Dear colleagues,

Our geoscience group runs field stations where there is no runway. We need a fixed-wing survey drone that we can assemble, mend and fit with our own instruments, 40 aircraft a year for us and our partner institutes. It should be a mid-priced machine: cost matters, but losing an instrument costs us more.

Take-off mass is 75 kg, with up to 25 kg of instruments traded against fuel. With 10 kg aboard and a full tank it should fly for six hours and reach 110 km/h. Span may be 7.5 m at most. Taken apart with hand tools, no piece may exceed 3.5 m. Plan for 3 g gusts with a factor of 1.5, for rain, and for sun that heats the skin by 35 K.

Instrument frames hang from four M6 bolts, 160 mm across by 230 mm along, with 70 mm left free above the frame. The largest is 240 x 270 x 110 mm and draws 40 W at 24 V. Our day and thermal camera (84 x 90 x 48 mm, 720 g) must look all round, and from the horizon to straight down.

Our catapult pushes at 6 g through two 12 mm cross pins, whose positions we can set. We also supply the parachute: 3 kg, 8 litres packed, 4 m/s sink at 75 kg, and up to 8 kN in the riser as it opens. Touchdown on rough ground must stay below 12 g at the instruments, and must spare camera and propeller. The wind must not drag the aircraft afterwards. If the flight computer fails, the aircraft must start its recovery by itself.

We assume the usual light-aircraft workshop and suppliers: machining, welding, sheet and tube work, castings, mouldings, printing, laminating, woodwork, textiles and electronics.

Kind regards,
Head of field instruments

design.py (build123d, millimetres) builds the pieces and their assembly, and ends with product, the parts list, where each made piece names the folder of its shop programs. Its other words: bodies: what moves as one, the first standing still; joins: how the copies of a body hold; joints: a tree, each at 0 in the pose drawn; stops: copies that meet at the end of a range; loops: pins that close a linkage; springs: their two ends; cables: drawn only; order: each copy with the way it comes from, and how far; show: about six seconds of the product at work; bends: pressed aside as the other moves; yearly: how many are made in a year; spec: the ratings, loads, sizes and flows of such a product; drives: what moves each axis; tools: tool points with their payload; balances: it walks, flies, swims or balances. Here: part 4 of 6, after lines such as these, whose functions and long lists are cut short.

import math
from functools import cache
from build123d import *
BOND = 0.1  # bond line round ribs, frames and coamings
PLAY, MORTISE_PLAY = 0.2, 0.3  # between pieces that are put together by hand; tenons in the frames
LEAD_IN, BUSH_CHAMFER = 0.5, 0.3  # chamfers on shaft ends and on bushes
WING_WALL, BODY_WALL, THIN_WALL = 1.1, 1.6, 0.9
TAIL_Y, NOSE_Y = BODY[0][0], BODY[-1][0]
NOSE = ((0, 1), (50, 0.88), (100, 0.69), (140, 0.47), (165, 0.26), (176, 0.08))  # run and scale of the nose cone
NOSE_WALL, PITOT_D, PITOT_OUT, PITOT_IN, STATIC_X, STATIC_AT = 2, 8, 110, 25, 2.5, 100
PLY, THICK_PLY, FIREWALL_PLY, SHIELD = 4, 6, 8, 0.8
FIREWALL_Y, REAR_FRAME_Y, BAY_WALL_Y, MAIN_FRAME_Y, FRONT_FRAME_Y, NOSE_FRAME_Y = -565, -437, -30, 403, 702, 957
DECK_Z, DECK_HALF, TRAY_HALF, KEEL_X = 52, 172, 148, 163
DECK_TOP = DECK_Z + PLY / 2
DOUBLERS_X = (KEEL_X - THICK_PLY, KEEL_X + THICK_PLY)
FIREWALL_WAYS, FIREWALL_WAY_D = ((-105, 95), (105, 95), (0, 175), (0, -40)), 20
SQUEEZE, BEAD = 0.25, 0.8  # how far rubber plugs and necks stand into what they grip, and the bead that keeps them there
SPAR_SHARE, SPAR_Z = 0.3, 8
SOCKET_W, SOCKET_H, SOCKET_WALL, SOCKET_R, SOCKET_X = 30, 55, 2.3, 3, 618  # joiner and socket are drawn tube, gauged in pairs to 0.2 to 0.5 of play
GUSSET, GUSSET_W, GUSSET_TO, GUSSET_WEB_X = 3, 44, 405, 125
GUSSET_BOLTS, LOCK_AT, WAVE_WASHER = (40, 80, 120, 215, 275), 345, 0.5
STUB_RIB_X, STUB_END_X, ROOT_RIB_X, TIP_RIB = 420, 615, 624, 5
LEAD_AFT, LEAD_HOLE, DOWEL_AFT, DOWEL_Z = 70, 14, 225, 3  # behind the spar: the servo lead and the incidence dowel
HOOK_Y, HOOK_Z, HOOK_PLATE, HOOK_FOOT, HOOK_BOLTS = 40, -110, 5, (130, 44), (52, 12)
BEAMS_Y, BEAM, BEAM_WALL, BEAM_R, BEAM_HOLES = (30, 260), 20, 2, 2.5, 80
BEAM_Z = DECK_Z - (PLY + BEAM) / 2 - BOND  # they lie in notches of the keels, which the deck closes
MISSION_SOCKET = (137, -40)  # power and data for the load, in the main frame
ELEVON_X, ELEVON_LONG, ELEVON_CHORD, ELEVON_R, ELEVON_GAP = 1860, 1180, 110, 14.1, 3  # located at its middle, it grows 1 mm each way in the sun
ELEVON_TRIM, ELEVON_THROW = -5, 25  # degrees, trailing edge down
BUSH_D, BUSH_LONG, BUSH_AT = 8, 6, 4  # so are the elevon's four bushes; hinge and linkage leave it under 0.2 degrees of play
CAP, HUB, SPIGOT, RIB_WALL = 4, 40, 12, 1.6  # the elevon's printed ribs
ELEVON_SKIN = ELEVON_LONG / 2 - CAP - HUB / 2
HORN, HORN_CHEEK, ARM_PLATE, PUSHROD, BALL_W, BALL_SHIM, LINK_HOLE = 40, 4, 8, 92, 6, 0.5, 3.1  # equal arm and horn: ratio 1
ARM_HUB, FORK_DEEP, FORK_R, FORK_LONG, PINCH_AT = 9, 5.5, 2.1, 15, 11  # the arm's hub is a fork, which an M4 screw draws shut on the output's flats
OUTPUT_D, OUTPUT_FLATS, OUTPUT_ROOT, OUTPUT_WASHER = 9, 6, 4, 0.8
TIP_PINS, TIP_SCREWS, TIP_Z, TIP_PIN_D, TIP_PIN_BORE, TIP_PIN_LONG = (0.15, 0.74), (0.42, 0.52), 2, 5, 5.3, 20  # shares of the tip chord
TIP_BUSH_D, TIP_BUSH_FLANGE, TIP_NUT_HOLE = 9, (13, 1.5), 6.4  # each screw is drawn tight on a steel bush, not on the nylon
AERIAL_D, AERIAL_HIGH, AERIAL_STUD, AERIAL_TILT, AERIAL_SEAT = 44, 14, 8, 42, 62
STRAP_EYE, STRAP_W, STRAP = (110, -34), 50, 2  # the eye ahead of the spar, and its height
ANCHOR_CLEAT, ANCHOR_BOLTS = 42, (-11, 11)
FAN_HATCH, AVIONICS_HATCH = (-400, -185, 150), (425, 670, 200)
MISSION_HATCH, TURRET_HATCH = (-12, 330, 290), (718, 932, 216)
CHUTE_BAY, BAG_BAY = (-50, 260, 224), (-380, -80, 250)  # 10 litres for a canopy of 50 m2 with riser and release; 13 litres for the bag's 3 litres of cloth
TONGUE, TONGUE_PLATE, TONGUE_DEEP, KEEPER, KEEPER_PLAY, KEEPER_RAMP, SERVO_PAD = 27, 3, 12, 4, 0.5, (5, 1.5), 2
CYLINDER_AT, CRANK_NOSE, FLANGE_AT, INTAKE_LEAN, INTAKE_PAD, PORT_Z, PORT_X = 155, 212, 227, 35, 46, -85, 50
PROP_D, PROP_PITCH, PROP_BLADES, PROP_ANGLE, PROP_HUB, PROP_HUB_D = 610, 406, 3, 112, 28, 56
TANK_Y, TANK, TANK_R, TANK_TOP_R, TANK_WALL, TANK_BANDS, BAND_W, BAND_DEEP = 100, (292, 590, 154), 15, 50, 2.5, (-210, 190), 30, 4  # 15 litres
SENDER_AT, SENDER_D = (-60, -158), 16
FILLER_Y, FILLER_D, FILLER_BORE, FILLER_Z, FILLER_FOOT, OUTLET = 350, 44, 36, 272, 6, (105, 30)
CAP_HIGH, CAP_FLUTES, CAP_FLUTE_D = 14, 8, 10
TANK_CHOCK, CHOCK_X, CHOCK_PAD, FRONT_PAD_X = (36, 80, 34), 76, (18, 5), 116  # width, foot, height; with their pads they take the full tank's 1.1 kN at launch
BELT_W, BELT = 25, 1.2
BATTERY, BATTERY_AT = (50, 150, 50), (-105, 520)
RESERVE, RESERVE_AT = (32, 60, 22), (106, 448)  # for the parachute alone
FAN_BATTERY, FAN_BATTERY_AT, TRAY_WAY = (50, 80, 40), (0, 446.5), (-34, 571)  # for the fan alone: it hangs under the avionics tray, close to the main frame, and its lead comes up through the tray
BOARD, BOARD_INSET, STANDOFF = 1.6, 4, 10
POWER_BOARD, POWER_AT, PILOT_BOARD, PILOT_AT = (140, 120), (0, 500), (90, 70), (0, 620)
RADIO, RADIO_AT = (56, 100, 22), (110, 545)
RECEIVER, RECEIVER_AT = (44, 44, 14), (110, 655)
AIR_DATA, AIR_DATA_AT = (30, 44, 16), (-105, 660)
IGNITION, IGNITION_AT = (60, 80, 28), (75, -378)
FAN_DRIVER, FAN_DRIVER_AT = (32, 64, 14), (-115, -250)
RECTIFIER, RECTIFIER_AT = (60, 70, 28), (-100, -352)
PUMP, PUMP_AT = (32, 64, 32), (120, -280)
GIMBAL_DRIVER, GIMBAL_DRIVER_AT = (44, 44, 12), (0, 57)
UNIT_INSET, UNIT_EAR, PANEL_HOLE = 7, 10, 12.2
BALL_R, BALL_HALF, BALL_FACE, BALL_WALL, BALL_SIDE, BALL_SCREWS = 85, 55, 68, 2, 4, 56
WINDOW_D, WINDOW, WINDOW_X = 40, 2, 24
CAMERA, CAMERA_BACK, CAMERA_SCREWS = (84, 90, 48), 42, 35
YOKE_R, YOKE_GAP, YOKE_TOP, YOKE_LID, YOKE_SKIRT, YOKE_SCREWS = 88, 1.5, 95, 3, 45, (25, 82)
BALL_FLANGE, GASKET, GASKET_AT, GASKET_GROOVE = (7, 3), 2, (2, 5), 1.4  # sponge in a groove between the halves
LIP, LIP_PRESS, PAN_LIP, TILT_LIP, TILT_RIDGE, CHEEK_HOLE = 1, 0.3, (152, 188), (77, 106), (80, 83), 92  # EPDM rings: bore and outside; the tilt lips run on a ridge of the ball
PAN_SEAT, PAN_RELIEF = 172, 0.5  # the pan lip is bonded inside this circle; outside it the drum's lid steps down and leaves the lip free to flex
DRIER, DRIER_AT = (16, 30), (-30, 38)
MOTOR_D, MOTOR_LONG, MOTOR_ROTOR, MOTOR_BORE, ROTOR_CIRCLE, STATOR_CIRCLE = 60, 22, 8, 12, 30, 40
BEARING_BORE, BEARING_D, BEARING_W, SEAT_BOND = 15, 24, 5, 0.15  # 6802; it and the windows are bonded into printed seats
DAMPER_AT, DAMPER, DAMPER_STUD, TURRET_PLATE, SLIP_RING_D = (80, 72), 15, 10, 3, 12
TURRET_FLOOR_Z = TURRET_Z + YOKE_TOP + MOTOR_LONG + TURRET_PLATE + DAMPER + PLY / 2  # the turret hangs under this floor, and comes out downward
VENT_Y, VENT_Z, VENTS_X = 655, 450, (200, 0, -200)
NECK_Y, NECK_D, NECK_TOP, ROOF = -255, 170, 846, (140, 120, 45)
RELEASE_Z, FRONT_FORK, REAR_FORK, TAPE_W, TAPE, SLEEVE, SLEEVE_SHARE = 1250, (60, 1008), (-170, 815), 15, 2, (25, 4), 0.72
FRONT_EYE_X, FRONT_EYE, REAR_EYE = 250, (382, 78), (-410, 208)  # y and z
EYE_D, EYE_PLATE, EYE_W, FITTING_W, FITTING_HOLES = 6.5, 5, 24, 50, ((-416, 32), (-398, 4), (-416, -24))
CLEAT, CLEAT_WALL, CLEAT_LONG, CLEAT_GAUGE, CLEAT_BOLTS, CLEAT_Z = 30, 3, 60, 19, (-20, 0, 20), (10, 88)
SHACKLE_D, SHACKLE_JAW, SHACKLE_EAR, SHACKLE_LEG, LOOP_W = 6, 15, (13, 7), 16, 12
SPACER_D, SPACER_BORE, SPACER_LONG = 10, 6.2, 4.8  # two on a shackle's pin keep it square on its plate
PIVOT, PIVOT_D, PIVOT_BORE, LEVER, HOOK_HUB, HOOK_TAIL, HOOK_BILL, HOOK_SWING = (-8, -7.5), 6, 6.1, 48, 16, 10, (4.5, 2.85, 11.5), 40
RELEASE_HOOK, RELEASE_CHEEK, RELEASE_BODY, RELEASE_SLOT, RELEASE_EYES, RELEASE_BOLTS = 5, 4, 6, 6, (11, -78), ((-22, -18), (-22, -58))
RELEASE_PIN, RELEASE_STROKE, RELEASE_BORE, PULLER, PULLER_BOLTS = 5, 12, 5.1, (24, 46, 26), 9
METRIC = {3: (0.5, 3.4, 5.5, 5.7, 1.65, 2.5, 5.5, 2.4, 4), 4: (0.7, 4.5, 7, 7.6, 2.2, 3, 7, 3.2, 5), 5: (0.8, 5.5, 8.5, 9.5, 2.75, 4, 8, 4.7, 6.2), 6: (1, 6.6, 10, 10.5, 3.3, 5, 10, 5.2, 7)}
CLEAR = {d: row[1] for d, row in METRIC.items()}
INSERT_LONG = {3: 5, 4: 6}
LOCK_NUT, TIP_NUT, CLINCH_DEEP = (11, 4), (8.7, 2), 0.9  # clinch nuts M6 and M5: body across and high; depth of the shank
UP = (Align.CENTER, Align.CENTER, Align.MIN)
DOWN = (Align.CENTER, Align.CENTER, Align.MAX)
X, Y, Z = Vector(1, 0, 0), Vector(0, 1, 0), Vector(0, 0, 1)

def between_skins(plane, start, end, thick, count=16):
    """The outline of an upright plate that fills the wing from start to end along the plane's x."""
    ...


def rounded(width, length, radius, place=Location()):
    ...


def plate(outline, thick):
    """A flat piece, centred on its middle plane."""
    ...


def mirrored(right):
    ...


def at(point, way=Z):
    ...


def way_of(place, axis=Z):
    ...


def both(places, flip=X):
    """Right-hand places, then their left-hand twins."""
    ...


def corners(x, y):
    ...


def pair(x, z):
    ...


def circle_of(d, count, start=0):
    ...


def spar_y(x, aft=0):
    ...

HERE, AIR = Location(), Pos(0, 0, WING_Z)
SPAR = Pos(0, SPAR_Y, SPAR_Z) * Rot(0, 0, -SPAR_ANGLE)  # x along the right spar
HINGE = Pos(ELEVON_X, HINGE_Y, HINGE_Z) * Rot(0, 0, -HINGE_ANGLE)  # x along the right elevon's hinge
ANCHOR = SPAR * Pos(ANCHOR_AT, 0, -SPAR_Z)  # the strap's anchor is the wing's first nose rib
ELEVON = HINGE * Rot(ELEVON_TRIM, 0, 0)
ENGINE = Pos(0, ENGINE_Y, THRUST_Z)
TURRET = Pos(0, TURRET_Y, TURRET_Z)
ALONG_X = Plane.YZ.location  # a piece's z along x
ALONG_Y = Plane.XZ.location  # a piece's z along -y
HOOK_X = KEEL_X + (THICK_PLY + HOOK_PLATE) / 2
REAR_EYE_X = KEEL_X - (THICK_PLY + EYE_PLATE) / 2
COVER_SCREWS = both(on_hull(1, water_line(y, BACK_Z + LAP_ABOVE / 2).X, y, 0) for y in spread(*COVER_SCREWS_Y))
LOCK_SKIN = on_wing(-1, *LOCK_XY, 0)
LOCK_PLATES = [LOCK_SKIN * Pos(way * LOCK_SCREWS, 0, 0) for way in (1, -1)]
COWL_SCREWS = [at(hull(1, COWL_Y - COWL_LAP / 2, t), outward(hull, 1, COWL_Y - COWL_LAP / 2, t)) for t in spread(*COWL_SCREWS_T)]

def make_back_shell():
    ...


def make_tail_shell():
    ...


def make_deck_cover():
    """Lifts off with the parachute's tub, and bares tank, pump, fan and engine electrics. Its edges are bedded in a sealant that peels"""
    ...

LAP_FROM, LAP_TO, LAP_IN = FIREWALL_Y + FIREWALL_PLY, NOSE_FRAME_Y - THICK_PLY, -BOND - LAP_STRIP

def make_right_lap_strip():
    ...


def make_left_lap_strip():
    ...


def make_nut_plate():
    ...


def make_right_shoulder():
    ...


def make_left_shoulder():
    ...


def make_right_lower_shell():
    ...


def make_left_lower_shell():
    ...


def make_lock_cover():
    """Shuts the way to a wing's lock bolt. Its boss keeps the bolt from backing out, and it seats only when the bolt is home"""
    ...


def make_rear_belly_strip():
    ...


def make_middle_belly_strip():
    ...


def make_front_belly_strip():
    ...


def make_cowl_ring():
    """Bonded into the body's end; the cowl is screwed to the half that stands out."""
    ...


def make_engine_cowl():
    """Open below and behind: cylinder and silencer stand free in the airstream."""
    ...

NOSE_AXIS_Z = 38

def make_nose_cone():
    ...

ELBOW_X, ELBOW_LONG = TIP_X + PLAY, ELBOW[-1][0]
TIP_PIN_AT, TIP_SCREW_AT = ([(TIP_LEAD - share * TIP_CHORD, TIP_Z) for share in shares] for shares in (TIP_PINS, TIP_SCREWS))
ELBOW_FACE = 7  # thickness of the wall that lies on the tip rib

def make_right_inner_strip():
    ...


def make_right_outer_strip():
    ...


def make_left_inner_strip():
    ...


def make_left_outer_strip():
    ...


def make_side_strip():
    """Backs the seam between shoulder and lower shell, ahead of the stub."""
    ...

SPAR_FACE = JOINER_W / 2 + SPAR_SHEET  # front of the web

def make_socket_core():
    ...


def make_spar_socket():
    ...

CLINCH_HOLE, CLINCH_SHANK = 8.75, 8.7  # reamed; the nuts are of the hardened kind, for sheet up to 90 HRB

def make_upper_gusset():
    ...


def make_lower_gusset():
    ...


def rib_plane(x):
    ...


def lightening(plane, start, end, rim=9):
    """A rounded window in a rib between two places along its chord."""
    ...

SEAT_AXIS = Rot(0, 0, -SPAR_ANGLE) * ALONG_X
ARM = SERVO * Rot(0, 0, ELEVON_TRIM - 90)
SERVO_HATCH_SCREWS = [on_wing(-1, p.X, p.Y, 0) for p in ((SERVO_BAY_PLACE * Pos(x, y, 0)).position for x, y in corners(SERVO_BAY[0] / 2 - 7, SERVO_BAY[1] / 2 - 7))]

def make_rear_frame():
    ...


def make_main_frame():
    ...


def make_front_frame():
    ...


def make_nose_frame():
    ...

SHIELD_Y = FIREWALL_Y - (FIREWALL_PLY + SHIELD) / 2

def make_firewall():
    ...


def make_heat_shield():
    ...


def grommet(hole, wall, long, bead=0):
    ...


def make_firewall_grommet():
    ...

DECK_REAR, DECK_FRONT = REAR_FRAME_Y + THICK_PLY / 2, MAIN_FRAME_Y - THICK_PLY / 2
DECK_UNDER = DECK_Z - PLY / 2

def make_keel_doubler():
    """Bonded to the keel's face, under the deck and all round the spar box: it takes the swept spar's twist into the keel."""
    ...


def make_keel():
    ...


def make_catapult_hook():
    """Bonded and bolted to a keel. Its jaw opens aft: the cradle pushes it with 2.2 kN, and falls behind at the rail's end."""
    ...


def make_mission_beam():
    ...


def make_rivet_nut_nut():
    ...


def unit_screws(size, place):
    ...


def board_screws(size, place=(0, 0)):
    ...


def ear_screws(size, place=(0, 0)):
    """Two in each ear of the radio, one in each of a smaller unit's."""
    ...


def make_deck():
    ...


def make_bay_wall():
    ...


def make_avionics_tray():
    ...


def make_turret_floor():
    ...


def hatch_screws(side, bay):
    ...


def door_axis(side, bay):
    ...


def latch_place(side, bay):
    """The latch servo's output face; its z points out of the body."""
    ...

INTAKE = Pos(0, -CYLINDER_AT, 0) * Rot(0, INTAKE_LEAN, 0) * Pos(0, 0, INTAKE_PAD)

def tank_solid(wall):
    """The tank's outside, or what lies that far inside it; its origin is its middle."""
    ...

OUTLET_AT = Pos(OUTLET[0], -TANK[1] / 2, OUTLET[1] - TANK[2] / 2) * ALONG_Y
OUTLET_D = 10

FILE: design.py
SENDER = Pos(SENDER_AT[0], SENDER_AT[1] - TANK_Y, TANK[2] / 2)


def make_fuel_tank():
    with BuildPart() as tank:
        add(tank_solid(0))
        add(tank_solid(TANK_WALL), mode=Mode.SUBTRACT)
        with Locations((0, FILLER_Y - TANK_Y, FILLER_Z - DECK_TOP - TANK[2] / 2)):
            Cylinder(FILLER_BORE / 2, 10, mode=Mode.SUBTRACT)
        with Locations(OUTLET_AT):
            Cylinder(OUTLET_D / 2, 10, mode=Mode.SUBTRACT)
        with Locations(SENDER):
            Cylinder(SENDER_D / 2, 10, mode=Mode.SUBTRACT)
    return tank.part


def make_fuel_cap():
    """Its fluted knob stands clear of the back: a turn by hand spreads the plug or frees it."""
    with BuildPart() as cap:
        Cylinder(FILLER_D / 2 + 3, CAP_HIGH, align=UP)
        chamfer(cap.edges().sort_by(Axis.Z)[-1], 2)
        with Locations((0, 0, 2)):
            with PolarLocations(FILLER_D / 2 + CAP_FLUTE_D / 2, CAP_FLUTES):
                Cylinder(CAP_FLUTE_D / 2, CAP_HIGH, align=UP, mode=Mode.SUBTRACT)
        Cylinder(FILLER_BORE / 2 + 2 * SQUEEZE, 14, align=DOWN)
    return cap.part


def make_fuel_outlet():
    with BuildPart() as outlet:
        Cylinder(9, 3, align=UP)
        Cylinder(3, 14, align=UP)
        Cylinder(OUTLET_D / 2 + 2 * SQUEEZE, TANK_WALL + 0.5, align=DOWN)
        with Locations((0, 0, -TANK_WALL - 0.5)):
            Cone(OUTLET_D / 2 - BEAD, OUTLET_D / 2 + 1.5 * BEAD, 6, align=DOWN)
        Cylinder(2, 40, mode=Mode.SUBTRACT)
    return outlet.part


def make_level_sender():
    with BuildPart() as sender:
        Cylinder(SENDER_D / 2 + 6, 10, align=UP)
        Cylinder(SENDER_D / 2 + 2 * SQUEEZE, TANK_WALL + 0.5, align=DOWN)
        with Locations((0, 0, -TANK_WALL - 0.5)):
            Cone(SENDER_D / 2 - BEAD, SENDER_D / 2 + 1.5 * BEAD, 6, align=DOWN)
        Cylinder(3, TANK[2] - 8, align=DOWN)
    return sender.part


def belt(width, top, radius):
    """A strap round something that stands on a floor, and through two slots in that floor."""
    with BuildPart() as strap:
        with BuildSketch(Plane.XZ):
            for out, mode in ((BELT, Mode.ADD), (0, Mode.SUBTRACT)):
                with BuildSketch(Plane.XZ, mode=mode) as loop:
                    with Locations((0, (top - PLY) / 2)):
                        Rectangle(width + 2 * out, top + PLY + 2 * out)
                    fillet(loop.vertices().group_by(Axis.Y)[-1], radius + out)
        extrude(amount=BELT_W / 2, both=True)
    return strap.part


def make_tank_strap():
    return belt(TANK[0] - 2 * BAND_DEEP, TANK[2] - BAND_DEEP, TANK_TOP_R - BAND_DEEP)


def make_battery_strap():
    return belt(BATTERY[0], BATTERY[2], 4)


def make_reserve_strap():
    return belt(RESERVE[0], RESERVE[2], 4)


def make_fan_battery_strap():
    return belt(FAN_BATTERY[0], FAN_BATTERY[2], 4)


def pack(size):
    with BuildPart() as battery:
        Box(*size, align=UP)
        fillet(battery.edges().filter_by(Axis.Y), 4)
    return battery.part


def make_battery():
    return pack(BATTERY)


def make_reserve_battery():
    return pack(RESERVE)


def make_fan_battery():
    return pack(FAN_BATTERY)


def boxed_unit(size, ears=False):
    """A bought unit's case with a socket on its lid; it has two M3 holes in its base, or an ear at each end."""
    with BuildPart() as unit:
        Box(*size, align=UP)
        fillet(unit.edges().filter_by(Axis.Z), 3)
        with Locations((0, 0, size[2])):
            Box(16, 9, 4, align=UP)
        if ears:
            extrude(rounded(size[0], size[1] + 2 * UNIT_EAR, 3), amount=BOARD)
        with Locations(*(ear_screws(size) if ears else unit_screws(size, (0, 0)))):
            Cylinder(CLEAR[3] / 2 if ears else 1.5, 8, align=UP, mode=Mode.SUBTRACT)
    return unit.part


def make_data_radio():
    wide, long, high = RADIO
    with BuildPart() as radio:
        add(boxed_unit(RADIO, ears=True))
        with Locations((0, long / 4 + 3, high)):  # heat sink
            with GridLocations(5, 0, 11, 1):
                Box(1.5, long / 2 - 14, 10, align=UP)
        with Locations((0, -long / 4 - 3, high)):  # its fan
            Box(40, 40, 10, align=UP)
            Cylinder(19, 10, align=UP, mode=Mode.SUBTRACT)
            Cylinder(9, 10, align=UP)
    return radio.part


def make_satellite_receiver():
    return boxed_unit(RECEIVER, ears=True)


def make_air_data_sensor():
    return boxed_unit(AIR_DATA, ears=True)


def make_engine_controller():
    return boxed_unit(IGNITION, ears=True)


def make_fan_driver():
    return boxed_unit(FAN_DRIVER, ears=True)


def make_rectifier():
    return boxed_unit(RECTIFIER, ears=True)


def make_fuel_pump():
    return boxed_unit(PUMP, ears=True)


def make_gimbal_driver():
    return boxed_unit(GIMBAL_DRIVER)


def bare_board(size):
    with BuildPart() as board:
        with BuildSketch():
            Rectangle(*size)
            with Locations(*board_screws(size)):
                Circle(1.6, mode=Mode.SUBTRACT)
        extrude(amount=BOARD)
    return board.part


def make_power_board():
    return bare_board(POWER_BOARD)


def make_autopilot_board():
    return bare_board(PILOT_BOARD)


def make_standoff():
    with BuildPart() as standoff:
        with BuildSketch():
            RegularPolygon(2.75, 6, major_radius=False)
            Circle(1.5, mode=Mode.SUBTRACT)  # M3
        extrude(amount=STANDOFF)
    return standoff.part


def make_pitot_tube():
    with BuildPart() as tube:
        Cylinder(PITOT_D / 2, PITOT_OUT + PITOT_IN, align=UP)
        fillet(tube.edges().sort_by(Axis.Z)[-1], 2.5)
        Cylinder(1, PITOT_OUT + PITOT_IN, align=UP, mode=Mode.SUBTRACT)
        with Locations((STATIC_X, 0, 0)):  # the static passage, and its ports
            Cylinder(0.6, STATIC_AT + 1, align=UP, mode=Mode.SUBTRACT)
            with Locations(Pos(0, 0, STATIC_AT) * ALONG_Y):
                Cylinder(0.5, PITOT_D, mode=Mode.SUBTRACT)
    return tube.part


def make_stop_switch():
    with BuildPart() as switch:
        Cylinder(9, 3, align=UP)
        Cylinder(6, 6, align=UP)
        Cylinder(6, 22, align=DOWN)
    return switch.part


def make_master_switch():
    with BuildPart() as switch:
        Cylinder(9, 3, align=UP)
        Cylinder(6, 22, align=DOWN)
        with Locations((0, 0, 3)):
            Box(6, 1.5, 4, mode=Mode.SUBTRACT)  # keyway
    return switch.part


def make_mission_socket():
    with BuildPart() as socket:
        Cylinder(9, 3, align=UP)
        Cylinder(6, 12, align=UP)
        Cylinder(6, 16, align=DOWN)
        with Locations((0, 0, 12)):
            Cylinder(4.2, 9, align=DOWN, mode=Mode.SUBTRACT)
    return socket.part


def make_switch_nut():
    return nut(12, 15, 3)


def make_aerial_nut():
    return nut(AERIAL_STUD, 13, 4)


# ---------------------------------------------------------------- camera turret, all

BALL_COLUMNS = [(BALL_SCREWS * math.cos(a), BALL_SCREWS * math.sin(a)) for a in (math.pi / 2, math.pi, -math.pi / 2)]
CHEEK_IN, CHEEK_SEAT = BALL_HALF + YOKE_GAP, BALL_HALF + MOTOR_LONG
CHEEK_OUT = CHEEK_SEAT + 4
ROTOR_BOLTS, STATOR_BOLTS = circle_of(ROTOR_CIRCLE, 4, 45), circle_of(STATOR_CIRCLE, 4, 45)


def seam_band(outer, inner):
    """A band round the ball's seam, between two distances from its outside."""
    with BuildSketch() as band:
        for inset, mode in ((outer, Mode.ADD), (inner, Mode.SUBTRACT)):
            with BuildSketch(mode=mode):
                Circle(BALL_R - inset)
                with Locations((BALL_FACE - inset, 0)):
                    Rectangle(200, 200, align=(Align.MAX, Align.CENTER), mode=Mode.INTERSECT)
    return band.sketch


def ball_half():
    """The right half of the camera ball, before the holes that tell the halves apart."""
    with BuildPart() as half:
        for inset, flat, mode in ((0, 0, Mode.ADD), (BALL_WALL, BALL_SIDE, Mode.SUBTRACT)):
            with BuildPart(mode=mode):
                Sphere(BALL_R - inset, rotation=(0, 90, 0))
                with Locations((0, BALL_FACE - flat, 0)):
                    Box(BALL_HALF - flat, 200, 200, align=(Align.MIN, Align.MAX, Align.CENTER), mode=Mode.INTERSECT)
        with Locations(ALONG_X):
            with Locations(*BALL_COLUMNS):
                Cylinder(5, BALL_HALF - 1, align=UP)
        extrude(Plane.YZ * seam_band(BALL_WALL / 2, BALL_FLANGE[0]), amount=BALL_FLANGE[1])
        add(ring(*TILT_RIDGE, YOKE_GAP - LIP + LIP_PRESS).moved(Pos(BALL_HALF, 0, 0) * ALONG_X))
        with Locations(Pos(WINDOW_X, BALL_FACE, 0) * ALONG_Y):
            Cylinder(WINDOW_D / 2 + SEAT_BOND, WINDOW, align=UP, mode=Mode.SUBTRACT)
            Cylinder(WINDOW_D / 2 - 2, 10, align=UP, mode=Mode.SUBTRACT)
    return half.part


def make_right_ball_half():
    with BuildPart() as half:
        add(ball_half())
        extrude(Plane.YZ * seam_band(GASKET_AT[0] - MORTISE_PLAY, GASKET_AT[1] + MORTISE_PLAY), amount=GASKET_GROOVE, mode=Mode.SUBTRACT)
        with Locations(ALONG_X):
            with Locations(*BALL_COLUMNS):
                Cylinder(2, 9, align=UP, mode=Mode.SUBTRACT)
            with Locations((0, 0, BALL_HALF)):
                with Locations(*ROTOR_BOLTS):
                    Cylinder(CLEAR[3] / 2, 20, mode=Mode.SUBTRACT)
            with Locations((CAMERA_SCREWS, 0, CAMERA[0] / 2), (-CAMERA_SCREWS, 0, CAMERA[0] / 2)):
                Cylinder(5.5, BALL_HALF - CAMERA[0] / 2 - 1, align=UP)
                Cylinder(CLEAR[3] / 2, 40, mode=Mode.SUBTRACT)
                with Locations((0, 0, 5)):
                    Cylinder(3.2, 20, align=UP, mode=Mode.SUBTRACT)
    return half.part


def make_left_ball_half():
    with BuildPart() as half:
        add(mirrored(ball_half()))
        with Locations(ALONG_X):
            with Locations(*BALL_COLUMNS):
                Cylinder(CLEAR[3] / 2, 120, mode=Mode.SUBTRACT)
                with Locations((0, 0, -6)):
                    Cylinder(3.2, 60, align=DOWN, mode=Mode.SUBTRACT)
            with Locations((0, 0, -BALL_HALF)):
                Cylinder(BEARING_D / 2 + 4, BEARING_W + 2, align=UP)
                Cylinder(BEARING_D / 2 + SEAT_BOND, BEARING_W, align=UP, mode=Mode.SUBTRACT)
                Cone(BEARING_D / 2 + SEAT_BOND + LEAD_IN, BEARING_D / 2 + SEAT_BOND, LEAD_IN, align=UP, mode=Mode.SUBTRACT)
                Cylinder(BEARING_D / 2 - 1.5, 20, mode=Mode.SUBTRACT)
    return half.part


def make_ball_gasket():
    return plate(seam_band(*GASKET_AT), GASKET)


def lip_ring(bore, outside):
    with BuildSketch() as outline:
        Circle(outside / 2)
        Circle(bore / 2, mode=Mode.SUBTRACT)
    return plate(outline.sketch, LIP)


def make_tilt_lip():
    return lip_ring(*TILT_LIP)


def make_pan_lip():
    return lip_ring(*PAN_LIP)


def make_drier():
    with BuildPart() as capsule:
        Cylinder(DRIER[0] / 2, DRIER[1], align=UP)
    return capsule.part


def make_window():
    with BuildPart() as window:
        Cylinder(WINDOW_D / 2, WINDOW, align=UP)
    return window.part


def make_camera():
    with BuildPart() as camera:
        with Locations((0, -CAMERA_BACK, 0)):
            Box(*CAMERA, align=(Align.CENTER, Align.MIN, Align.CENTER))
        with Locations(*[Pos(hand * WINDOW_X, BALL_FACE - BALL_FLANGE[0] - 1, 0) * ALONG_Y for hand in (1, -1)]):
            Cylinder(17, 20, align=UP)
        with Locations(*[Pos(CAMERA[0] / 2, y, 0) * ALONG_X for y in (CAMERA_SCREWS, -CAMERA_SCREWS)]):
            Cylinder(1.5, 8, align=DOWN, mode=Mode.SUBTRACT)  # M3
    return camera.part


def yoke_solid(inset, top):
    with BuildPart() as solid:
        with BuildSketch(Plane.XZ):
            Circle(YOKE_R - inset)
            Rectangle(2 * (YOKE_R - inset), top, align=(Align.CENTER, Align.MIN))
            Rectangle(200, 300, align=(Align.MIN, Align.CENTER), mode=Mode.INTERSECT)
            with Locations((0, top)):
                Rectangle(300, 50, align=(Align.CENTER, Align.MIN), mode=Mode.SUBTRACT)
        revolve(axis=Axis.Z)
    return solid.part.rotate(Axis.Z, 90)


YOKE_BOLTS = pair(*YOKE_SCREWS)
YOKE_WAY = (0, 76)  # the lead passes from the drum into each cheek here
AXLE_FLANGE, AXLE_FLANGE_D, AXLE_D, AXLE_BORE, AXLE_WAY, AXLE_WAY_AT = 6, 50, 17.5, 10, 6, 12


def make_turret_drum():
    with BuildPart() as drum:
        with Locations((0, 0, YOKE_SKIRT)):
            Cylinder(YOKE_R, YOKE_TOP - YOKE_SKIRT, align=UP)
            Box(2 * CHEEK_IN, 200, 200, mode=Mode.INTERSECT)
            with BuildPart(mode=Mode.SUBTRACT):
                with Locations((0, 0, YOKE_SKIRT)):
                    Cylinder(YOKE_R - BALL_WALL, YOKE_TOP - YOKE_SKIRT - YOKE_LID, align=UP)
                Box(2 * CHEEK_IN - 5, 200, 300, mode=Mode.INTERSECT)
        with Locations(ALONG_X):
            Cylinder(math.sqrt(BALL_R**2 - (CHEEK_IN - 2.5) ** 2) + 1.5, 200, mode=Mode.SUBTRACT)
            with Locations(YOKE_WAY):
                Cylinder(5, 200, mode=Mode.SUBTRACT)
        for hand in (1, -1):
            with Locations(*[at((hand * CHEEK_IN, y, z), X * hand) for y, z in YOKE_BOLTS]):
                Cylinder(5, 10, align=DOWN)
                Cylinder(2, 10, align=DOWN, mode=Mode.SUBTRACT)
        with Locations((0, 0, YOKE_TOP)):
            Cylinder(YOKE_R, YOKE_LID, align=DOWN)  # its lid reaches over both cheeks, and carries the pan lip
            Cylinder(YOKE_R, PAN_RELIEF, align=DOWN, mode=Mode.SUBTRACT)
            Cylinder(PAN_SEAT / 2, PAN_RELIEF, align=DOWN)
            Cylinder(MOTOR_BORE / 2 + 2, 10, mode=Mode.SUBTRACT)
            with Locations(*ROTOR_BOLTS):
                Cylinder(CLEAR[3] / 2, 10, mode=Mode.SUBTRACT)
    return drum.part


def make_turret_cheek():
    with BuildPart() as cheek:
        for inset, low, high, mode in ((0, CHEEK_IN, CHEEK_OUT, Mode.ADD), (BALL_WALL, CHEEK_IN + BALL_WALL, CHEEK_SEAT, Mode.SUBTRACT)):
            with BuildPart(mode=mode):
                add(yoke_solid(inset, YOKE_TOP - YOKE_LID - PLAY - inset))
                with Locations((low, 0, 0)):
                    Box(high - low, 300, 300, align=(Align.MIN, Align.CENTER, Align.CENTER), mode=Mode.INTERSECT)
        with Locations(*[Pos(CHEEK_IN, y, z) * ALONG_X for y, z in YOKE_BOLTS]):
            Cylinder(5.5, CHEEK_OUT - CHEEK_IN - 1, align=UP)
            Cylinder(CLEAR[3] / 2, 80, mode=Mode.SUBTRACT)
            with Locations((0, 0, 5)):
                Cylinder(3.2, 40, align=UP, mode=Mode.SUBTRACT)
        with Locations(Pos(CHEEK_IN, 0, 0) * ALONG_X):  # the inner wall carries the tilt lip, and the lead's grommet
            Cylinder(CHEEK_HOLE / 2, BALL_WALL, align=UP, mode=Mode.SUBTRACT)
            with Locations(YOKE_WAY):
                Cylinder(AXLE_WAY / 2, BALL_WALL, align=UP, mode=Mode.SUBTRACT)
        with Locations(*[Pos(CHEEK_OUT, y, z) * ALONG_X for y, z in STATOR_BOLTS]):
            Cylinder(CLEAR[3] / 2, 12, mode=Mode.SUBTRACT)
    return cheek.part


def make_tilt_axle():
    with BuildPart() as axle:
        Cylinder(AXLE_FLANGE_D / 2, AXLE_FLANGE, align=UP)
        Cylinder(AXLE_D / 2, MOTOR_LONG, align=UP)
        Cylinder(BEARING_BORE / 2, MOTOR_LONG + BEARING_W, align=UP)
        chamfer(axle.edges().filter_by(GeomType.CIRCLE).sort_by(Axis.Z)[-1], LEAD_IN)
        Cylinder(AXLE_BORE / 2, 80, mode=Mode.SUBTRACT)
        with Locations(at((0, 0, AXLE_WAY_AT), Y)):  # the camera's lead goes in here
            Cylinder(AXLE_WAY / 2, AXLE_D, align=UP, mode=Mode.SUBTRACT)
        with Locations(*STATOR_BOLTS):
            Cylinder(1.5, 20, mode=Mode.SUBTRACT)  # M3
    return axle.part


def make_axle_grommet():
    return grommet(AXLE_WAY, 1, (AXLE_D - AXLE_BORE) / 2)


def make_cheek_grommet():
    return grommet(AXLE_WAY + PLAY, 1.9, BALL_WALL + PLAY, BEAD)  # over size, to seal in a printed hole


def ring(bore, outside, width):
    with BuildPart() as piece:
        Cylinder(outside / 2, width, align=UP)
        Cylinder(bore / 2, width, align=UP, mode=Mode.SUBTRACT)
    return piece.part


def make_bearing_inner_ring():
    return ring(BEARING_BORE, 17.9, BEARING_W)


def make_bearing_outer_ring():
    return ring(18, BEARING_D, BEARING_W)


def make_gimbal_stator():
    with BuildPart() as stator:
        with Locations((0, 0, MOTOR_LONG)):
            Cylinder(MOTOR_D / 2, MOTOR_LONG - MOTOR_ROTOR - 0.2, align=DOWN)
            Cylinder(MOTOR_BORE / 2 + 2.04, 60, mode=Mode.SUBTRACT)
            with Locations(*STATOR_BOLTS):
                Cylinder(1.5, 7, align=DOWN, mode=Mode.SUBTRACT)  # M3
    return stator.part


def make_gimbal_rotor():
    with BuildPart() as rotor:
        Cylinder(MOTOR_D / 2, MOTOR_ROTOR, align=UP)
        Cylinder(MOTOR_BORE / 2 + 2, MOTOR_LONG - 7, align=UP)
        Cylinder(MOTOR_BORE / 2, 60, mode=Mode.SUBTRACT)
        with Locations(*ROTOR_BOLTS):
            Cylinder(1.5, 7, align=UP, mode=Mode.SUBTRACT)  # M3
    return rotor.part


def make_slip_ring():
    with BuildPart() as capsule:
        Cylinder(10, 2, align=UP)
        Cylinder(SLIP_RING_D / 2, 9.5, align=DOWN)
        with Locations((0, 0, -9.5)):
            Cylinder(2.54, 8, align=UP, mode=Mode.SUBTRACT)
    return capsule.part


def make_slip_ring_rotor():
    with BuildPart() as rotor:
        with Locations((0, 0, -1.6)):
            Cylinder(2.5, 12, align=DOWN)
        with Locations((0, 0, -11)):
            Cylinder(MOTOR_BORE / 2, 6, align=DOWN)  # rubber drive plug in the motor's shaft
    return rotor.part


def make_turret_plate():
    with BuildSketch() as outline:
        RectangleRounded(2 * DAMPER_AT[0] + 20, 2 * DAMPER_AT[1] + 20, 10)
        with Locations(*pair(DAMPER_AT[0] + 10, 0)):
            RectangleRounded(110, 2 * DAMPER_AT[1] - 30, 25, mode=Mode.SUBTRACT)
        Circle(SLIP_RING_D / 2 + BOND, mode=Mode.SUBTRACT)
        with Locations(*corners(*DAMPER_AT)):
            Circle(CLEAR[4] / 2, mode=Mode.SUBTRACT)
        with Locations(*STATOR_BOLTS, *unit_screws(GIMBAL_DRIVER, GIMBAL_DRIVER_AT)):
            Circle(CLEAR[3] / 2, mode=Mode.SUBTRACT)
    return plate(outline.sketch, TURRET_PLATE)


# ---------------------------------------------------------------- bridle and canopy release

FRONT_CLEAT = Pos(FRONT_EYE_X - EYE_PLATE / 2, DECK_FRONT, CLEAT_Z[0]) * Rot(0, 0, 180)
REAR_CLEAT = Pos(REAR_EYE_X - EYE_PLATE / 2, DECK_REAR, CLEAT_Z[1]) * Rot(0, 180, 0)


def cleat_holes(cleat):
    """Where a cleat's bolts pass the plate that it holds: y and z."""
    return [((cleat * Pos(0, CLEAT_GAUGE, 0)).position.Y, cleat.position.Z + z) for z in CLEAT_BOLTS]


def angle_cleat(long, foot_bolts, plate_bolts):
    """Its leg along x lies on a frame or spar, its leg along y on the plate of an eye."""
    with BuildPart() as cleat:
        with BuildSketch():
            Rectangle(CLEAT, CLEAT_WALL, align=Align.MIN)
            Rectangle(CLEAT_WALL, CLEAT, align=Align.MIN)
        extrude(amount=long / 2, both=True)
        with Locations(*[Pos(CLEAT_GAUGE, 0, z) * ALONG_Y for z in foot_bolts], *[Pos(0, CLEAT_GAUGE, z) * ALONG_X for z in plate_bolts]):
            Cylinder(CLEAR[5] / 2, 10, mode=Mode.SUBTRACT)
    return cleat.part


def make_bridle_cleat():
    return angle_cleat(CLEAT_LONG, CLEAT_BOLTS, CLEAT_BOLTS)


def make_anchor_cleat():
    return angle_cleat(ANCHOR_CLEAT, [0], ANCHOR_BOLTS)


def make_bridle_rib():
    """A rib of the wing's root blend with the front eye on it. It hangs the main frame by its cleat, and bears aft on the spar box."""
    plane, (y, z), spar = rib_plane(FRONT_EYE_X), FRONT_EYE, spar_y(FRONT_EYE_X)
    throat = spar_y(FRONT_EYE_X - EYE_PLATE / 2, -GUSSET_W / 2) + BOND / 2
    with BuildSketch() as outline:
        add(between_skins(plane, DECK_FRONT, spar, EYE_PLATE))
        Polygon((y - 34, 40), (DECK_FRONT, 40), (y + EYE_W / 2, z), (y - EYE_W / 2, z), align=None)
        with Locations(FRONT_EYE):
            Circle(EYE_W / 2)
            Circle(EYE_D / 2, mode=Mode.SUBTRACT)
        with Locations((throat, SPAR_Z)):
            Rectangle(GUSSET_W, SOCKET_H + 2 * GUSSET + PLAY, align=(Align.MAX, Align.CENTER), mode=Mode.SUBTRACT)
        for start, end in ((throat + 12, throat + 122), (throat + 132, DECK_FRONT - 46)):
            add(lightening(plane, start, end, 11), mode=Mode.SUBTRACT)
        with Locations(*cleat_holes(FRONT_CLEAT)):
            Circle(CLEAR[5] / 2, mode=Mode.SUBTRACT)
    return plate(outline.sketch, EYE_PLATE)


def make_bridle_fitting():
    """Carries a rear eye: bolted to the keel's side, and by its cleat to the rear frame."""
    (y, z), front, foot, waist = REAR_EYE, DECK_REAR + FITTING_W, FITTING_HOLES[-1][1] - 14, CLEAT_Z[1] + CLEAT_LONG / 2
    with BuildSketch() as outline:
        Polygon((DECK_REAR, foot), (front - 16, foot), (front, FITTING_HOLES[1][1] - 6), (front, waist), (y + EYE_W / 2, z), (y - EYE_W / 2, z), (DECK_REAR, waist), align=None)
        with Locations(REAR_EYE):
            Circle(EYE_W / 2)
            Circle(EYE_D / 2, mode=Mode.SUBTRACT)
        with Locations(*FITTING_HOLES, *cleat_holes(REAR_CLEAT)):
            Circle(CLEAR[5] / 2, mode=Mode.SUBTRACT)
    return plate(outline.sketch, EYE_PLATE)


SHACKLE_R, SHACKLE_HALF = (SHACKLE_JAW + SHACKLE_EAR[1]) / 2, SHACKLE_JAW / 2 + SHACKLE_EAR[1]


def bow(radius, angle):
    """A round section swept along a shackle's bow, that far each way from its crown."""
    centre = Pos(0, 0, SHACKLE_LEG)
    with BuildPart() as piece:
        with BuildSketch(Plane(centre * Rot(0, -angle, 0) * ALONG_X)):
            with Locations((0, SHACKLE_R)):
                Circle(radius)
        revolve(axis=Axis(centre.position, Y), revolution_arc=2 * angle)
    return piece.part


def make_shackle():
    """Its pin lies along x, and its bow toward z."""
    with BuildPart() as shackle:
        add(bow(SHACKLE_D / 2, 90))
        with Locations(*[(hand * SHACKLE_R, 0, 0) for hand in (1, -1)]):
            Cylinder(SHACKLE_D / 2, SHACKLE_LEG, align=UP)
            with Locations(ALONG_X):
                Cylinder(SHACKLE_EAR[0] / 2, SHACKLE_EAR[1])
        with Locations(ALONG_X):
            Cylinder(SHACKLE_D / 2 + BOND, SHACKLE_HALF, align=UP, mode=Mode.SUBTRACT)
            Cylinder(SHACKLE_D / 2, SHACKLE_HALF, align=DOWN, mode=Mode.SUBTRACT)  # M6
    return shackle.part


def make_shackle_pin():
    return cap_screw(SHACKLE_D, 2 * SHACKLE_HALF)


def make_shackle_spacer():
    with BuildPart() as spacer:
        Cylinder(SPACER_D / 2, SPACER_LONG)
        Cylinder(SPACER_BORE / 2, SPACER_LONG, mode=Mode.SUBTRACT)
    return spacer.part


def shackle_at(eye, toward):
    """A shackle drawn tight in an eye, its pin across the aircraft."""
    way = (Vector(0, *toward) - Vector(0, eye.Y, eye.Z)).normalized()
    return Plane(eye + way * ((EYE_D - SHACKLE_D) / 2 - 0.02), X, way).location


FRONT_SHACKLES = both(shackle_at(Vector(FRONT_EYE_X, *FRONT_EYE), FRONT_FORK), Y)
REAR_SHACKLES = both(shackle_at(Vector(REAR_EYE_X, *REAR_EYE), REAR_FORK), Y)
TOP_SHACKLES = [shackle_at(Vector(0, way * RELEASE_EYES[0], RELEASE_Z + RELEASE_EYES[1]), fork) for way, fork in ((1, FRONT_FORK), (-1, REAR_FORK))]
STRAP_SHACKLE = ANCHOR * shackle_at(Vector(0, *STRAP_EYE), (STRAP_EYE[0] + 100, STRAP_EYE[1] - 25))
SHACKLES = FRONT_SHACKLES + REAR_SHACKLES + both(STRAP_SHACKLE, Y) + TOP_SHACKLES
SPACERS = [shackle * Pos(way * (SHACKLE_JAW + EYE_PLATE) / 4, 0, 0) * ALONG_X for shackle in SHACKLES[:-2] for way in (1, -1)]


def eye_neck(shackle):
    return (shackle * Pos(0, 0, SHACKLE_LEG + SHACKLE_R + SHACKLE_D + 2 * TAPE)).position


def sewn_eye():
    """A loop of webbing, cupped round a shackle's bow."""
    cup = math.degrees(TAPE_W / 2 / SHACKLE_R)
    with BuildPart() as loop:
        add(bow(SHACKLE_D / 2 + TAPE, cup))
        with Locations((0, 0, SHACKLE_LEG + SHACKLE_R)):
            Box(LOOP_W + 1, 2 * TAPE, SHACKLE_D + 3 * TAPE, align=UP)
        add(bow(SHACKLE_D / 2 + 0.02, 90), mode=Mode.SUBTRACT)
    return loop.part


def tape(a, b, width=TAPE_W, thick=TAPE):
    """A straight run of webbing, its broad side facing fore and aft."""
    way = (b - a).normalized()
    with BuildPart() as run:
        with Locations(Plane(a, X - way * way.X, way).location):
            Box(width, thick, (b - a).length, align=UP)
    return run.part


def bridle(feet, fork, top, sleeve):
    """Two legs sewn to one stem, with a sewn eye at each end."""
    fork = Vector(0, *fork)
    with BuildPart() as sling:
        with Locations(fork):
            Box(TAPE_W + 4, 4 * TAPE, 30)
        add([sewn_eye().moved(top), tape(eye_neck(top), fork)])
        for place in feet:
            foot = eye_neck(place)
            add([sewn_eye().moved(place), tape(foot, fork + (foot - fork).normalized() * 6)])
            if sleeve and foot.X < 0:  # the release's lead is taped on here
                add(tape(fork + (foot - fork) * 0.06, fork + (foot - fork) * SLEEVE_SHARE, *SLEEVE))
    return sling.part


def make_front_bridle():
    return bridle(FRONT_SHACKLES, FRONT_FORK, TOP_SHACKLES[0], True)


def make_rear_bridle():
    return bridle(REAR_SHACKLES, REAR_FORK, TOP_SHACKLES[1], False)


RING_R, RING_WIRE = 12, 2.5
RELEASE_AT = Pos(0, 0, RELEASE_Z) * ALONG_X  # the release's plates stand upright: x runs toward the aircraft's nose, y up
RELEASE_HALF = RELEASE_BODY / 2 + RELEASE_CHEEK
HOOK_BACK, RELEASE_BACK, RELEASE_FOOT = PIVOT[0] - HOOK_HUB / 2, RELEASE_BOLTS[0][0] - 6, RELEASE_EYES[1] - EYE_W / 2 + 1
PIN_AT = (HOOK_BACK + HOOK_TAIL + RELEASE_PIN / 2 + 0.03, PIVOT[1] - LEVER)
PULLER_HOLES = [(PIN_AT[0], PIN_AT[1] + way * PULLER_BOLTS) for way in (1, -1)]


def make_release_hook():
    reach, under, top = HOOK_BILL
    tip, heel = PIN_AT[1] - 4, HOOK_BACK + HOOK_TAIL
    with BuildSketch() as outline:
        Polygon((HOOK_BACK, tip), (heel, tip), (heel, tip + 10), (0, PIVOT[1]), (-RING_WIRE - 0.5, -RING_WIRE), (-RING_WIRE - 0.5, under), (reach, under), (reach, top - 3), (HOOK_BACK + 6, top + 1), (HOOK_BACK, top - 5), align=None)
        fillet(outline.vertices(), 1.5)
        with Locations(PIVOT):
            Circle(PIVOT_BORE / 2, mode=Mode.SUBTRACT)
    return plate(outline.sketch, RELEASE_HOOK)


def release_holes():
    with BuildSketch() as holes:
        with Locations(*pair(*RELEASE_EYES)):
            Circle(EYE_D / 2)
        with Locations(*RELEASE_BOLTS):
            Circle(CLEAR[3] / 2)
    return holes.sketch

def make_release_body():
    """Keeps the cheeks apart, and stops the hook shut and open."""
    swing, face, front = math.radians(HOOK_SWING), HOOK_BACK - 0.03, RELEASE_EYES[0] + EYE_W / 2 - 1
    knee, ledge = PIVOT[1] - HOOK_HUB / 2 * math.tan(swing / 2), RELEASE_EYES[1] + 10
    with BuildSketch() as outline:
        Polygon((RELEASE_BACK, RELEASE_FOOT), (front, RELEASE_FOOT), (front, ledge), (face, ledge), (face, knee), (RELEASE_BACK + 3, knee + (face - RELEASE_BACK - 3) / math.tan(swing)), (RELEASE_BACK, knee + 8), align=None)
        fillet(outline.vertices().group_by(Axis.Y)[0], 8)
        add(release_holes(), mode=Mode.SUBTRACT)
    return plate(outline.sketch, RELEASE_BODY)


def make_release_cheek():
    front, top = RELEASE_EYES[0] + EYE_W / 2 - 1, HOOK_BILL[2] - 3
    with BuildSketch() as outline:
        Polygon((RELEASE_BACK, RELEASE_FOOT), (front, RELEASE_FOOT), (front, RELEASE_EYES[1] + 10), (10, -30), (10, top), (HOOK_BACK, top), (RELEASE_BACK, -4), align=None)
        fillet(outline.vertices().group_by(Axis.Y)[0], 8)
        with Locations((0, top)):
            SlotCenterToCenter(2 * top, RELEASE_SLOT, rotation=90, mode=Mode.SUBTRACT)
        add(release_holes(), mode=Mode.SUBTRACT)
        for d, spots in ((PIVOT_D, [PIVOT]), (RELEASE_BORE, [PIN_AT]), (3, PULLER_HOLES)):  # reamed, drilled, and M3
            with Locations(*spots):
                Circle(d / 2, mode=Mode.SUBTRACT)
    return plate(outline.sketch, RELEASE_CHEEK)


def make_hook_pivot():
    with BuildPart() as pin:
        Cylinder(PIVOT_D / 2, 2 * RELEASE_HALF, align=UP)
        chamfer(pin.edges().filter_by(GeomType.CIRCLE), 0.5)
    return pin.part


def make_pin_puller():
    with BuildPart() as puller:
        Box(PULLER[0], PULLER[2], PULLER[1], align=UP)
        Cylinder(RELEASE_PIN / 2 + 0.04, 10, mode=Mode.SUBTRACT)
        with Locations((0, 0, 5)):
            Cylinder(4.54, RELEASE_STROKE + 8, align=UP, mode=Mode.SUBTRACT)
        with Locations((0, PULLER_BOLTS), (0, -PULLER_BOLTS)):
            Cylinder(CLEAR[3] / 2, 100, mode=Mode.SUBTRACT)
    return puller.part


def make_release_pin():
    with BuildPart() as pin:
        with Locations((0, 0, 5)):
            Cylinder(4.5, 8, align=UP)
            Cylinder(RELEASE_PIN / 2, 5 + 2 * RELEASE_HALF, align=DOWN)
        chamfer(pin.edges().filter_by(GeomType.CIRCLE).sort_by(Axis.Z)[0], LEAD_IN)
    return pin.part


def make_riser_ring():
    with BuildPart() as piece:
        Torus(RING_R, RING_WIRE)
    return piece.part


# ---------------------------------------------------------------- standard fasteners

def cap_screw(d, length):
    with BuildPart() as screw:
        Cylinder(METRIC[d][2] / 2, d, align=UP)
        Cylinder(d / 2, length, align=DOWN)
        with BuildSketch(Plane.XY.offset(d)):
            RegularPolygon(METRIC[d][5] / 2, 6, major_radius=False)
        extrude(amount=-0.55 * d, mode=Mode.SUBTRACT)
    return screw.part


def button_screw(d, length):
    head, high = METRIC[d][3:5]
    with BuildPart() as screw:
        with BuildSketch(Plane.XZ):
            with BuildLine():
                Polyline((0.45 * d, high), (0, high), (0, -length), (d / 2, -length), (d / 2, 0), (head / 2, 0), (head / 2, 0.15 * high))
                RadiusArc((head / 2, 0.15 * high), (0.45 * d, high), -head / 2)
            make_face()
        revolve(axis=Axis.Z)
        with BuildSketch(Plane.XY.offset(high)):
            RegularPolygon((d + 1) / 4, 6, major_radius=False)
        extrude(amount=-0.6 * high, mode=Mode.SUBTRACT)
    return screw.part


def nut(d, flats, high, collar=0):
    with BuildPart() as piece:
        with BuildSketch():
            RegularPolygon(flats / 2, 6, major_radius=False)
        extrude(amount=high)
        if collar:
            Cylinder(0.45 * flats, collar, align=UP)
        Cylinder(d / 2, 30, mode=Mode.SUBTRACT)
    return piece.part


def lock_nut(d):
    return nut(d, *METRIC[d][6:9])


def insert(d):
    with BuildPart() as piece:
        Cylinder(d / 2 + 0.5, INSERT_LONG[d], align=DOWN)
        Cylinder(d / 2, INSERT_LONG[d], align=DOWN, mode=Mode.SUBTRACT)
    return piece.part


def clinch_nut(d, body, high, shank):
    with BuildPart() as piece:
        Cylinder(body / 2, high, align=UP)
        Cylinder(shank / 2, CLINCH_DEEP, align=DOWN)
        Cylinder(d / 2, 20, mode=Mode.SUBTRACT)
    return piece.part


def make_wing_lock_nut():
    return clinch_nut(6, *LOCK_NUT, CLINCH_SHANK)


def make_winglet_nut():
    return clinch_nut(5, *TIP_NUT, TIP_NUT_HOLE)


def make_tip_pin():
    with BuildPart() as pin:
        Cylinder(TIP_PIN_D / 2, TIP_PIN_LONG, align=UP)
        chamfer(pin.edges().filter_by(GeomType.CIRCLE), 0.5)
    return pin.part


# ---------------------------------------------------------------- where everything sits; right-hand copies come first

SPAR_WAY = way_of(SPAR, X)
SOCKET_TOP, SOCKET_BOTTOM = SOCKET_H / 2 + GUSSET, -SOCKET_H / 2 - GUSSET
JOINT_X = (STUB_END_X + ROOT_RIB_X) / 2
PLUG, DOWEL = (Pos(JOINT_X, spar_y(JOINT_X, aft), DOWEL_Z) * SEAT_AXIS for aft in (LEAD_AFT, DOWEL_AFT))
SOCKET = PLUG * Rot(0, 180, 0)
HORN_EYE = HINGE * Pos((Rot(ELEVON_TRIM, 0, 0) * Pos(ELEVON_LONG / 2, 0, -HORN)).position)
ARM_EYE = HORN_EYE * Pos(0, PUSHROD, 0)
ROD_ENDS = [HORN_EYE * Plane((0, 0, 0), Z, -Y).location, ARM_EYE * Plane((0, 0, 0), Z, Y).location]
ELEVON_SKINS = [ELEVON * Pos(x, 0, 0) * Rot(0, turn, 0) for turn in (180, 0) for x in (CAP + ELEVON_SKIN / 2, ELEVON_LONG - CAP - ELEVON_SKIN / 2)]
LINK_SCREWS = [HORN_EYE * at((BALL_W / 2 + HORN_CHEEK, 0, 0), X), ARM_EYE * at((BALL_W / 2, 0, 0), X)]
LINK_NUTS = [HORN_EYE * at((-BALL_W / 2 - HORN_CHEEK, 0, 0), -X), ARM_EYE * at((-BALL_W / 2 - BALL_SHIM - ARM_PLATE, 0, 0), -X)]
BAYS = ((1, CHUTE_BAY), (-1, BAG_BAY))
LATCHES = [latch_place(*bay) for bay in BAYS]
DOORS_OPEN = [Pos(door_axis(*bay)) * Rot(180, 0, 0) * Pos(-door_axis(*bay)) for bay in BAYS]
HATCHES = {"Fan": (1, FAN_HATCH), "Avionics": (1, AVIONICS_HATCH), "Mission": (-1, MISSION_HATCH), "Turret": (-1, TURRET_HATCH)}
HATCH_SCREWS = both(SERVO_HATCH_SCREWS) + [screw for hatch_bay in HATCHES.values() for screw in hatch_screws(*hatch_bay)]
PINCH_SCREW = ARM * at((-ARM_HUB, -PINCH_AT, OUTPUT_ROOT + ARM_PLATE / 2), -X)
HINGE_BUSHES = [ELEVON * at((x, 0, 0), X * way) for x, way in ((0, 1), (ELEVON_LONG, -1), (ELEVON_LONG / 2 - BUSH_AT, -1), (ELEVON_LONG / 2 + BUSH_AT, 1))]
TIP_BUSHES = both(at((ELBOW_X + ELBOW_FACE, y, z), X) for y, z in TIP_SCREW_AT)
OUTPUT_FACES = both(ARM * Pos(0, 0, OUTPUT_ROOT + ARM_PLATE)) + [latch * Pos(0, 0, OUTPUT_ROOT + TONGUE_PLATE) for latch in LATCHES]
HOOK = Pos(HOOK_X, HOOK_Y, HOOK_Z) * ALONG_X
HOOK_SCREWS = both(HOOK * Pos(y, z, HOOK_PLATE / 2) for y, z in corners(*HOOK_BOLTS))
CLEATS = both([FRONT_CLEAT, REAR_CLEAT], Z)
ANCHOR_HEEL = ANCHOR * Pos(-EYE_PLATE / 2, SPAR_FACE, SPAR_Z) * Rot(0, 180, 0)
ANCHOR_SCREWS = both(ANCHOR_HEEL * at((-EYE_PLATE, CLEAT_GAUGE, z), -X) for z in ANCHOR_BOLTS)
# Bolts through a cleat or fitting and then plywood, each with the thickness of both; and bolts through a plate and its cleat
FRAME_BOLTS = ([(cleat * at((CLEAT_GAUGE, CLEAT_WALL, z), Y), CLEAT_WALL + THICK_PLY) for cleat in CLEATS for z in CLEAT_BOLTS]
               + [(bolt, EYE_PLATE + THICK_PLY) for bolt in both(at((REAR_EYE_X - EYE_PLATE / 2, y, z), -X) for y, z in FITTING_HOLES)])
PLATE_BOLTS = [cleat * at((-EYE_PLATE, CLEAT_GAUGE, z), -X) for cleat in CLEATS for z in CLEAT_BOLTS]
PULLER_AT = RELEASE_AT * Pos(*PIN_AT, RELEASE_HALF)
RING = Pos(0, 0, RELEASE_Z + RING_R)
TANK_AT = Pos(0, TANK_Y, DECK_TOP + TANK[2] / 2)
PAD_Z = DECK_TOP + TANK_R + CHOCK_PAD[0] / 2
TANK_PADS = [Pos(x, TANK_Y + way * (TANK[1] + CHOCK_PAD[1]) / 2, PAD_Z) * ALONG_Y for way, across in ((-1, CHOCK_X), (1, FRONT_PAD_X)) for x in (across, -across)]
VENTS = [Plane((x, VENT_Y, VENT_Z), Z, Y).location for x in VENTS_X]
MISSION_PANEL = at((MISSION_SOCKET[0], DECK_FRONT, MISSION_SOCKET[1]), -Y)
COLLAR = Pos(0, NECK_Y, DECK_UNDER)
FAN = Pos(0, NECK_Y, DECK_TOP)
PROPELLER = ENGINE * Pos(0, -FLANGE_AT, 0) * ALONG_Y * Rot(0, 0, PROP_ANGLE)
THROTTLE = ENGINE * INTAKE
PORT = ENGINE * Pos(PORT_X, -CYLINDER_AT, PORT_Z)
PAN_MOTOR, TILT_MOTOR = TURRET * Pos(0, 0, YOKE_TOP), TURRET * Pos(BALL_HALF, 0, 0) * ALONG_X
TURRET_TOP = PAN_MOTOR * Pos(0, 0, MOTOR_LONG + TURRET_PLATE)
CHEEKS = [TURRET, TURRET * Rot(0, 0, 180)]
PITOT = at((0, NOSE_Y + NOSE[-1][0] - PITOT_IN, NOSE_AXIS_Z), Y)
UNDER = Rot(180, 0, 0)


def seats(aft):
    """In the stub's end rib, then in the panel's root rib."""
    return both((Pos(x, spar_y(x, aft), DOWEL_Z) * Rot(0, 0, turn) for x, turn in ((STUB_END_X, 180), (ROOT_RIB_X, 0))), Z)


def on_deck(spot, rise=0):
    return Pos(*spot, DECK_TOP + rise)


def turret_screws():
    """M3 x 8: pan stator, pan rotor, tilt rotor, tilt stator and axle."""
    return ([TURRET_TOP * Pos(x, y, 0) for x, y in STATOR_BOLTS] + [PAN_MOTOR * Pos(x, y, -3) * UNDER for x, y in ROTOR_BOLTS] + [TILT_MOTOR * Pos(x, y, -BALL_SIDE) * UNDER for x, y in ROTOR_BOLTS]
            + [cheek * Pos(CHEEK_OUT, y, z) * ALONG_X for cheek in CHEEKS for y, z in STATOR_BOLTS])


def copies(piece, places):
    return [AIR * place * piece for place in places]


if __name__ == "__main__":
    m3x8, m3_insert, m3_nut, m5_nut, m6_nut = button_screw(3, 8), insert(3), lock_nut(3), lock_nut(5), lock_nut(6)
    assembly = Compound(children=[
        AIR * make_right_lower_shell(),  # Right lower shell-1
        AIR * make_left_lower_shell(),  # Left lower shell-1
        AIR * make_rear_belly_strip(),  # Rear belly strip-1
        AIR * make_middle_belly_strip(),  # Middle belly strip-1
        AIR * make_front_belly_strip(),  # Front belly strip-1
        AIR * make_right_shoulder(),  # Right shoulder-1
        AIR * make_left_shoulder(),  # Left shoulder-1
        AIR * make_back_shell(),  # Back shell-1
        AIR * make_tail_shell(),  # Tail shell-1
        AIR * make_deck_cover(),  # Deck cover-1
        AIR * make_right_lap_strip(),  # Right lap strip-1
        AIR * make_left_lap_strip(),  # Left lap strip-1
        AIR * make_right_inner_strip(),  # Right inner strip-1
        AIR * make_right_outer_strip(),  # Right outer strip-1
        AIR * make_left_inner_strip(),  # Left inner strip-1
        AIR * make_left_outer_strip(),  # Left outer strip-1
        *copies(make_side_strip(), both(HERE, Z)),  # Side strip
        *copies(make_nut_plate(), [screw * Pos(0, 0, LAP_IN - BOND) for screw in COVER_SCREWS]),  # Nut plate
        *copies(button_screw(3, 10), [screw * Pos(0, 0, BODY_WALL + 0.04) for screw in COVER_SCREWS]),  # Cover screw
        AIR * make_cowl_ring(),  # Cowl ring-1
        *copies(m3_insert, [screw * Pos(0, 0, -3 * BOND) for screw in COWL_SCREWS]),  # Cowl insert
        AIR * make_engine_cowl(),  # Engine cowl-1
        *copies(m3x8, [screw * Pos(0, 0, BODY_WALL + 0.02) for screw in COWL_SCREWS]),  # Cowl screw
        AIR * Pos(0, NOSE_Y + PLAY / 2, NOSE_AXIS_Z) * make_nose_cone(),  # Nose cone-1
        AIR * PITOT * make_pitot_tube(),  # Pitot tube-1
        AIR * Pos(0, FIREWALL_Y, 0) * ALONG_Y * make_firewall(),  # Firewall-1
        AIR * Pos(0, SHIELD_Y, 0) * ALONG_Y * make_heat_shield(),  # Heat shield-1
        *copies(make_firewall_grommet(), [at((x, SHIELD_Y - SHIELD / 2, z), -Y) for x, z in FIREWALL_WAYS]),  # Firewall grommet
        AIR * Pos(0, REAR_FRAME_Y, 0) * ALONG_Y * make_rear_frame(),  # Rear frame-1
        AIR * Pos(0, BAY_WALL_Y, 0) * ALONG_Y * make_bay_wall(),  # Bay wall-1
        AIR * Pos(0, MAIN_FRAME_Y, 0) * ALONG_Y * make_main_frame(),  # Main frame-1
        AIR * Pos(0, FRONT_FRAME_Y, 0) * ALONG_Y * make_front_frame(),  # Front frame-1
        AIR * Pos(0, NOSE_FRAME_Y, 0) * ALONG_Y * make_nose_frame(),  # Nose frame-1
        *copies(make_keel(), both(rib_plane(KEEL_X).location, Z)),  # Keel
        *copies(make_keel_doubler(), both((Pos(x, spar_y(x), SPAR_Z) * ALONG_X for x in DOUBLERS_X), Z)),  # Keel doubler
        *copies(make_mission_beam(), [Pos(0, y, BEAM_Z) for y in BEAMS_Y]),  # Mission beam
        *copies(make_rivet_nut_nut(), [Pos(x, y, BEAM_Z - BEAM / 2) * UNDER for beam in BEAMS_Y for x, y in pair(BEAM_HOLES, beam)]),  # Rivet nut
        *copies(make_catapult_hook(), both(HOOK, Z)),  # Catapult hook
        *copies(cap_screw(5, 20), HOOK_SCREWS),  # Hook bolt
        *copies(ring(5.3, 10, 1), [bolt * Pos(0, 0, -HOOK_PLATE - THICK_PLY) * UNDER for bolt in HOOK_SCREWS]),  # Hook washer
        *copies(m5_nut, [bolt * Pos(0, 0, -HOOK_PLATE - THICK_PLY - 1) * UNDER for bolt in HOOK_SCREWS]),  # Hook nut
        AIR * Pos(0, 0, DECK_Z) * make_deck(),  # Deck-1
        AIR * Pos(0, 0, DECK_Z) * make_avionics_tray(),  # Avionics tray-1
        AIR * Pos(0, 0, TURRET_FLOOR_Z) * make_turret_floor(),  # Turret floor-1
        *copies(make_spar_socket(), both(SPAR, Z)),  # Spar socket
        *copies(make_socket_core(), both(SPAR, Z)),  # Socket core
        AIR * Pos(0, 0, SPAR_Z + SOCKET_TOP - GUSSET / 2) * make_upper_gusset(),  # Upper gusset-1
        AIR * Pos(0, 0, SPAR_Z + SOCKET_BOTTOM + GUSSET / 2) * make_lower_gusset(),  # Lower gusset-1
        *copies(cap_screw(6, 70), both(SPAR * Pos(along, 0, SOCKET_TOP) for along in GUSSET_BOLTS)),  # Gusset bolt
        *copies(m6_nut, both(SPAR * Pos(along, 0, SOCKET_BOTTOM) * UNDER for along in GUSSET_BOLTS)),  # Gusset nut
        *copies(make_wing_lock_nut(), both(SPAR * Pos(LOCK_AT, 0, SOCKET_TOP))),  # Wing lock nut
        *copies(ring(6.4, 12, WAVE_WASHER), both(SPAR * Pos(LOCK_AT, 0, SOCKET_BOTTOM) * UNDER)),  # Wing lock washer
        *copies(cap_screw(6, 70), both(SPAR * Pos(LOCK_AT, 0, SOCKET_BOTTOM - WAVE_WASHER) * UNDER)),  # Wing lock bolt
        *copies(make_nut_plate(), both(place * Pos(0, 0, -BOND) for place in LOCK_PLATES)),  # Lock nut plate
        *copies(make_lock_cover(), both(LOCK_SKIN * Pos(0, 0, BODY_WALL + 0.03))),  # Lock cover
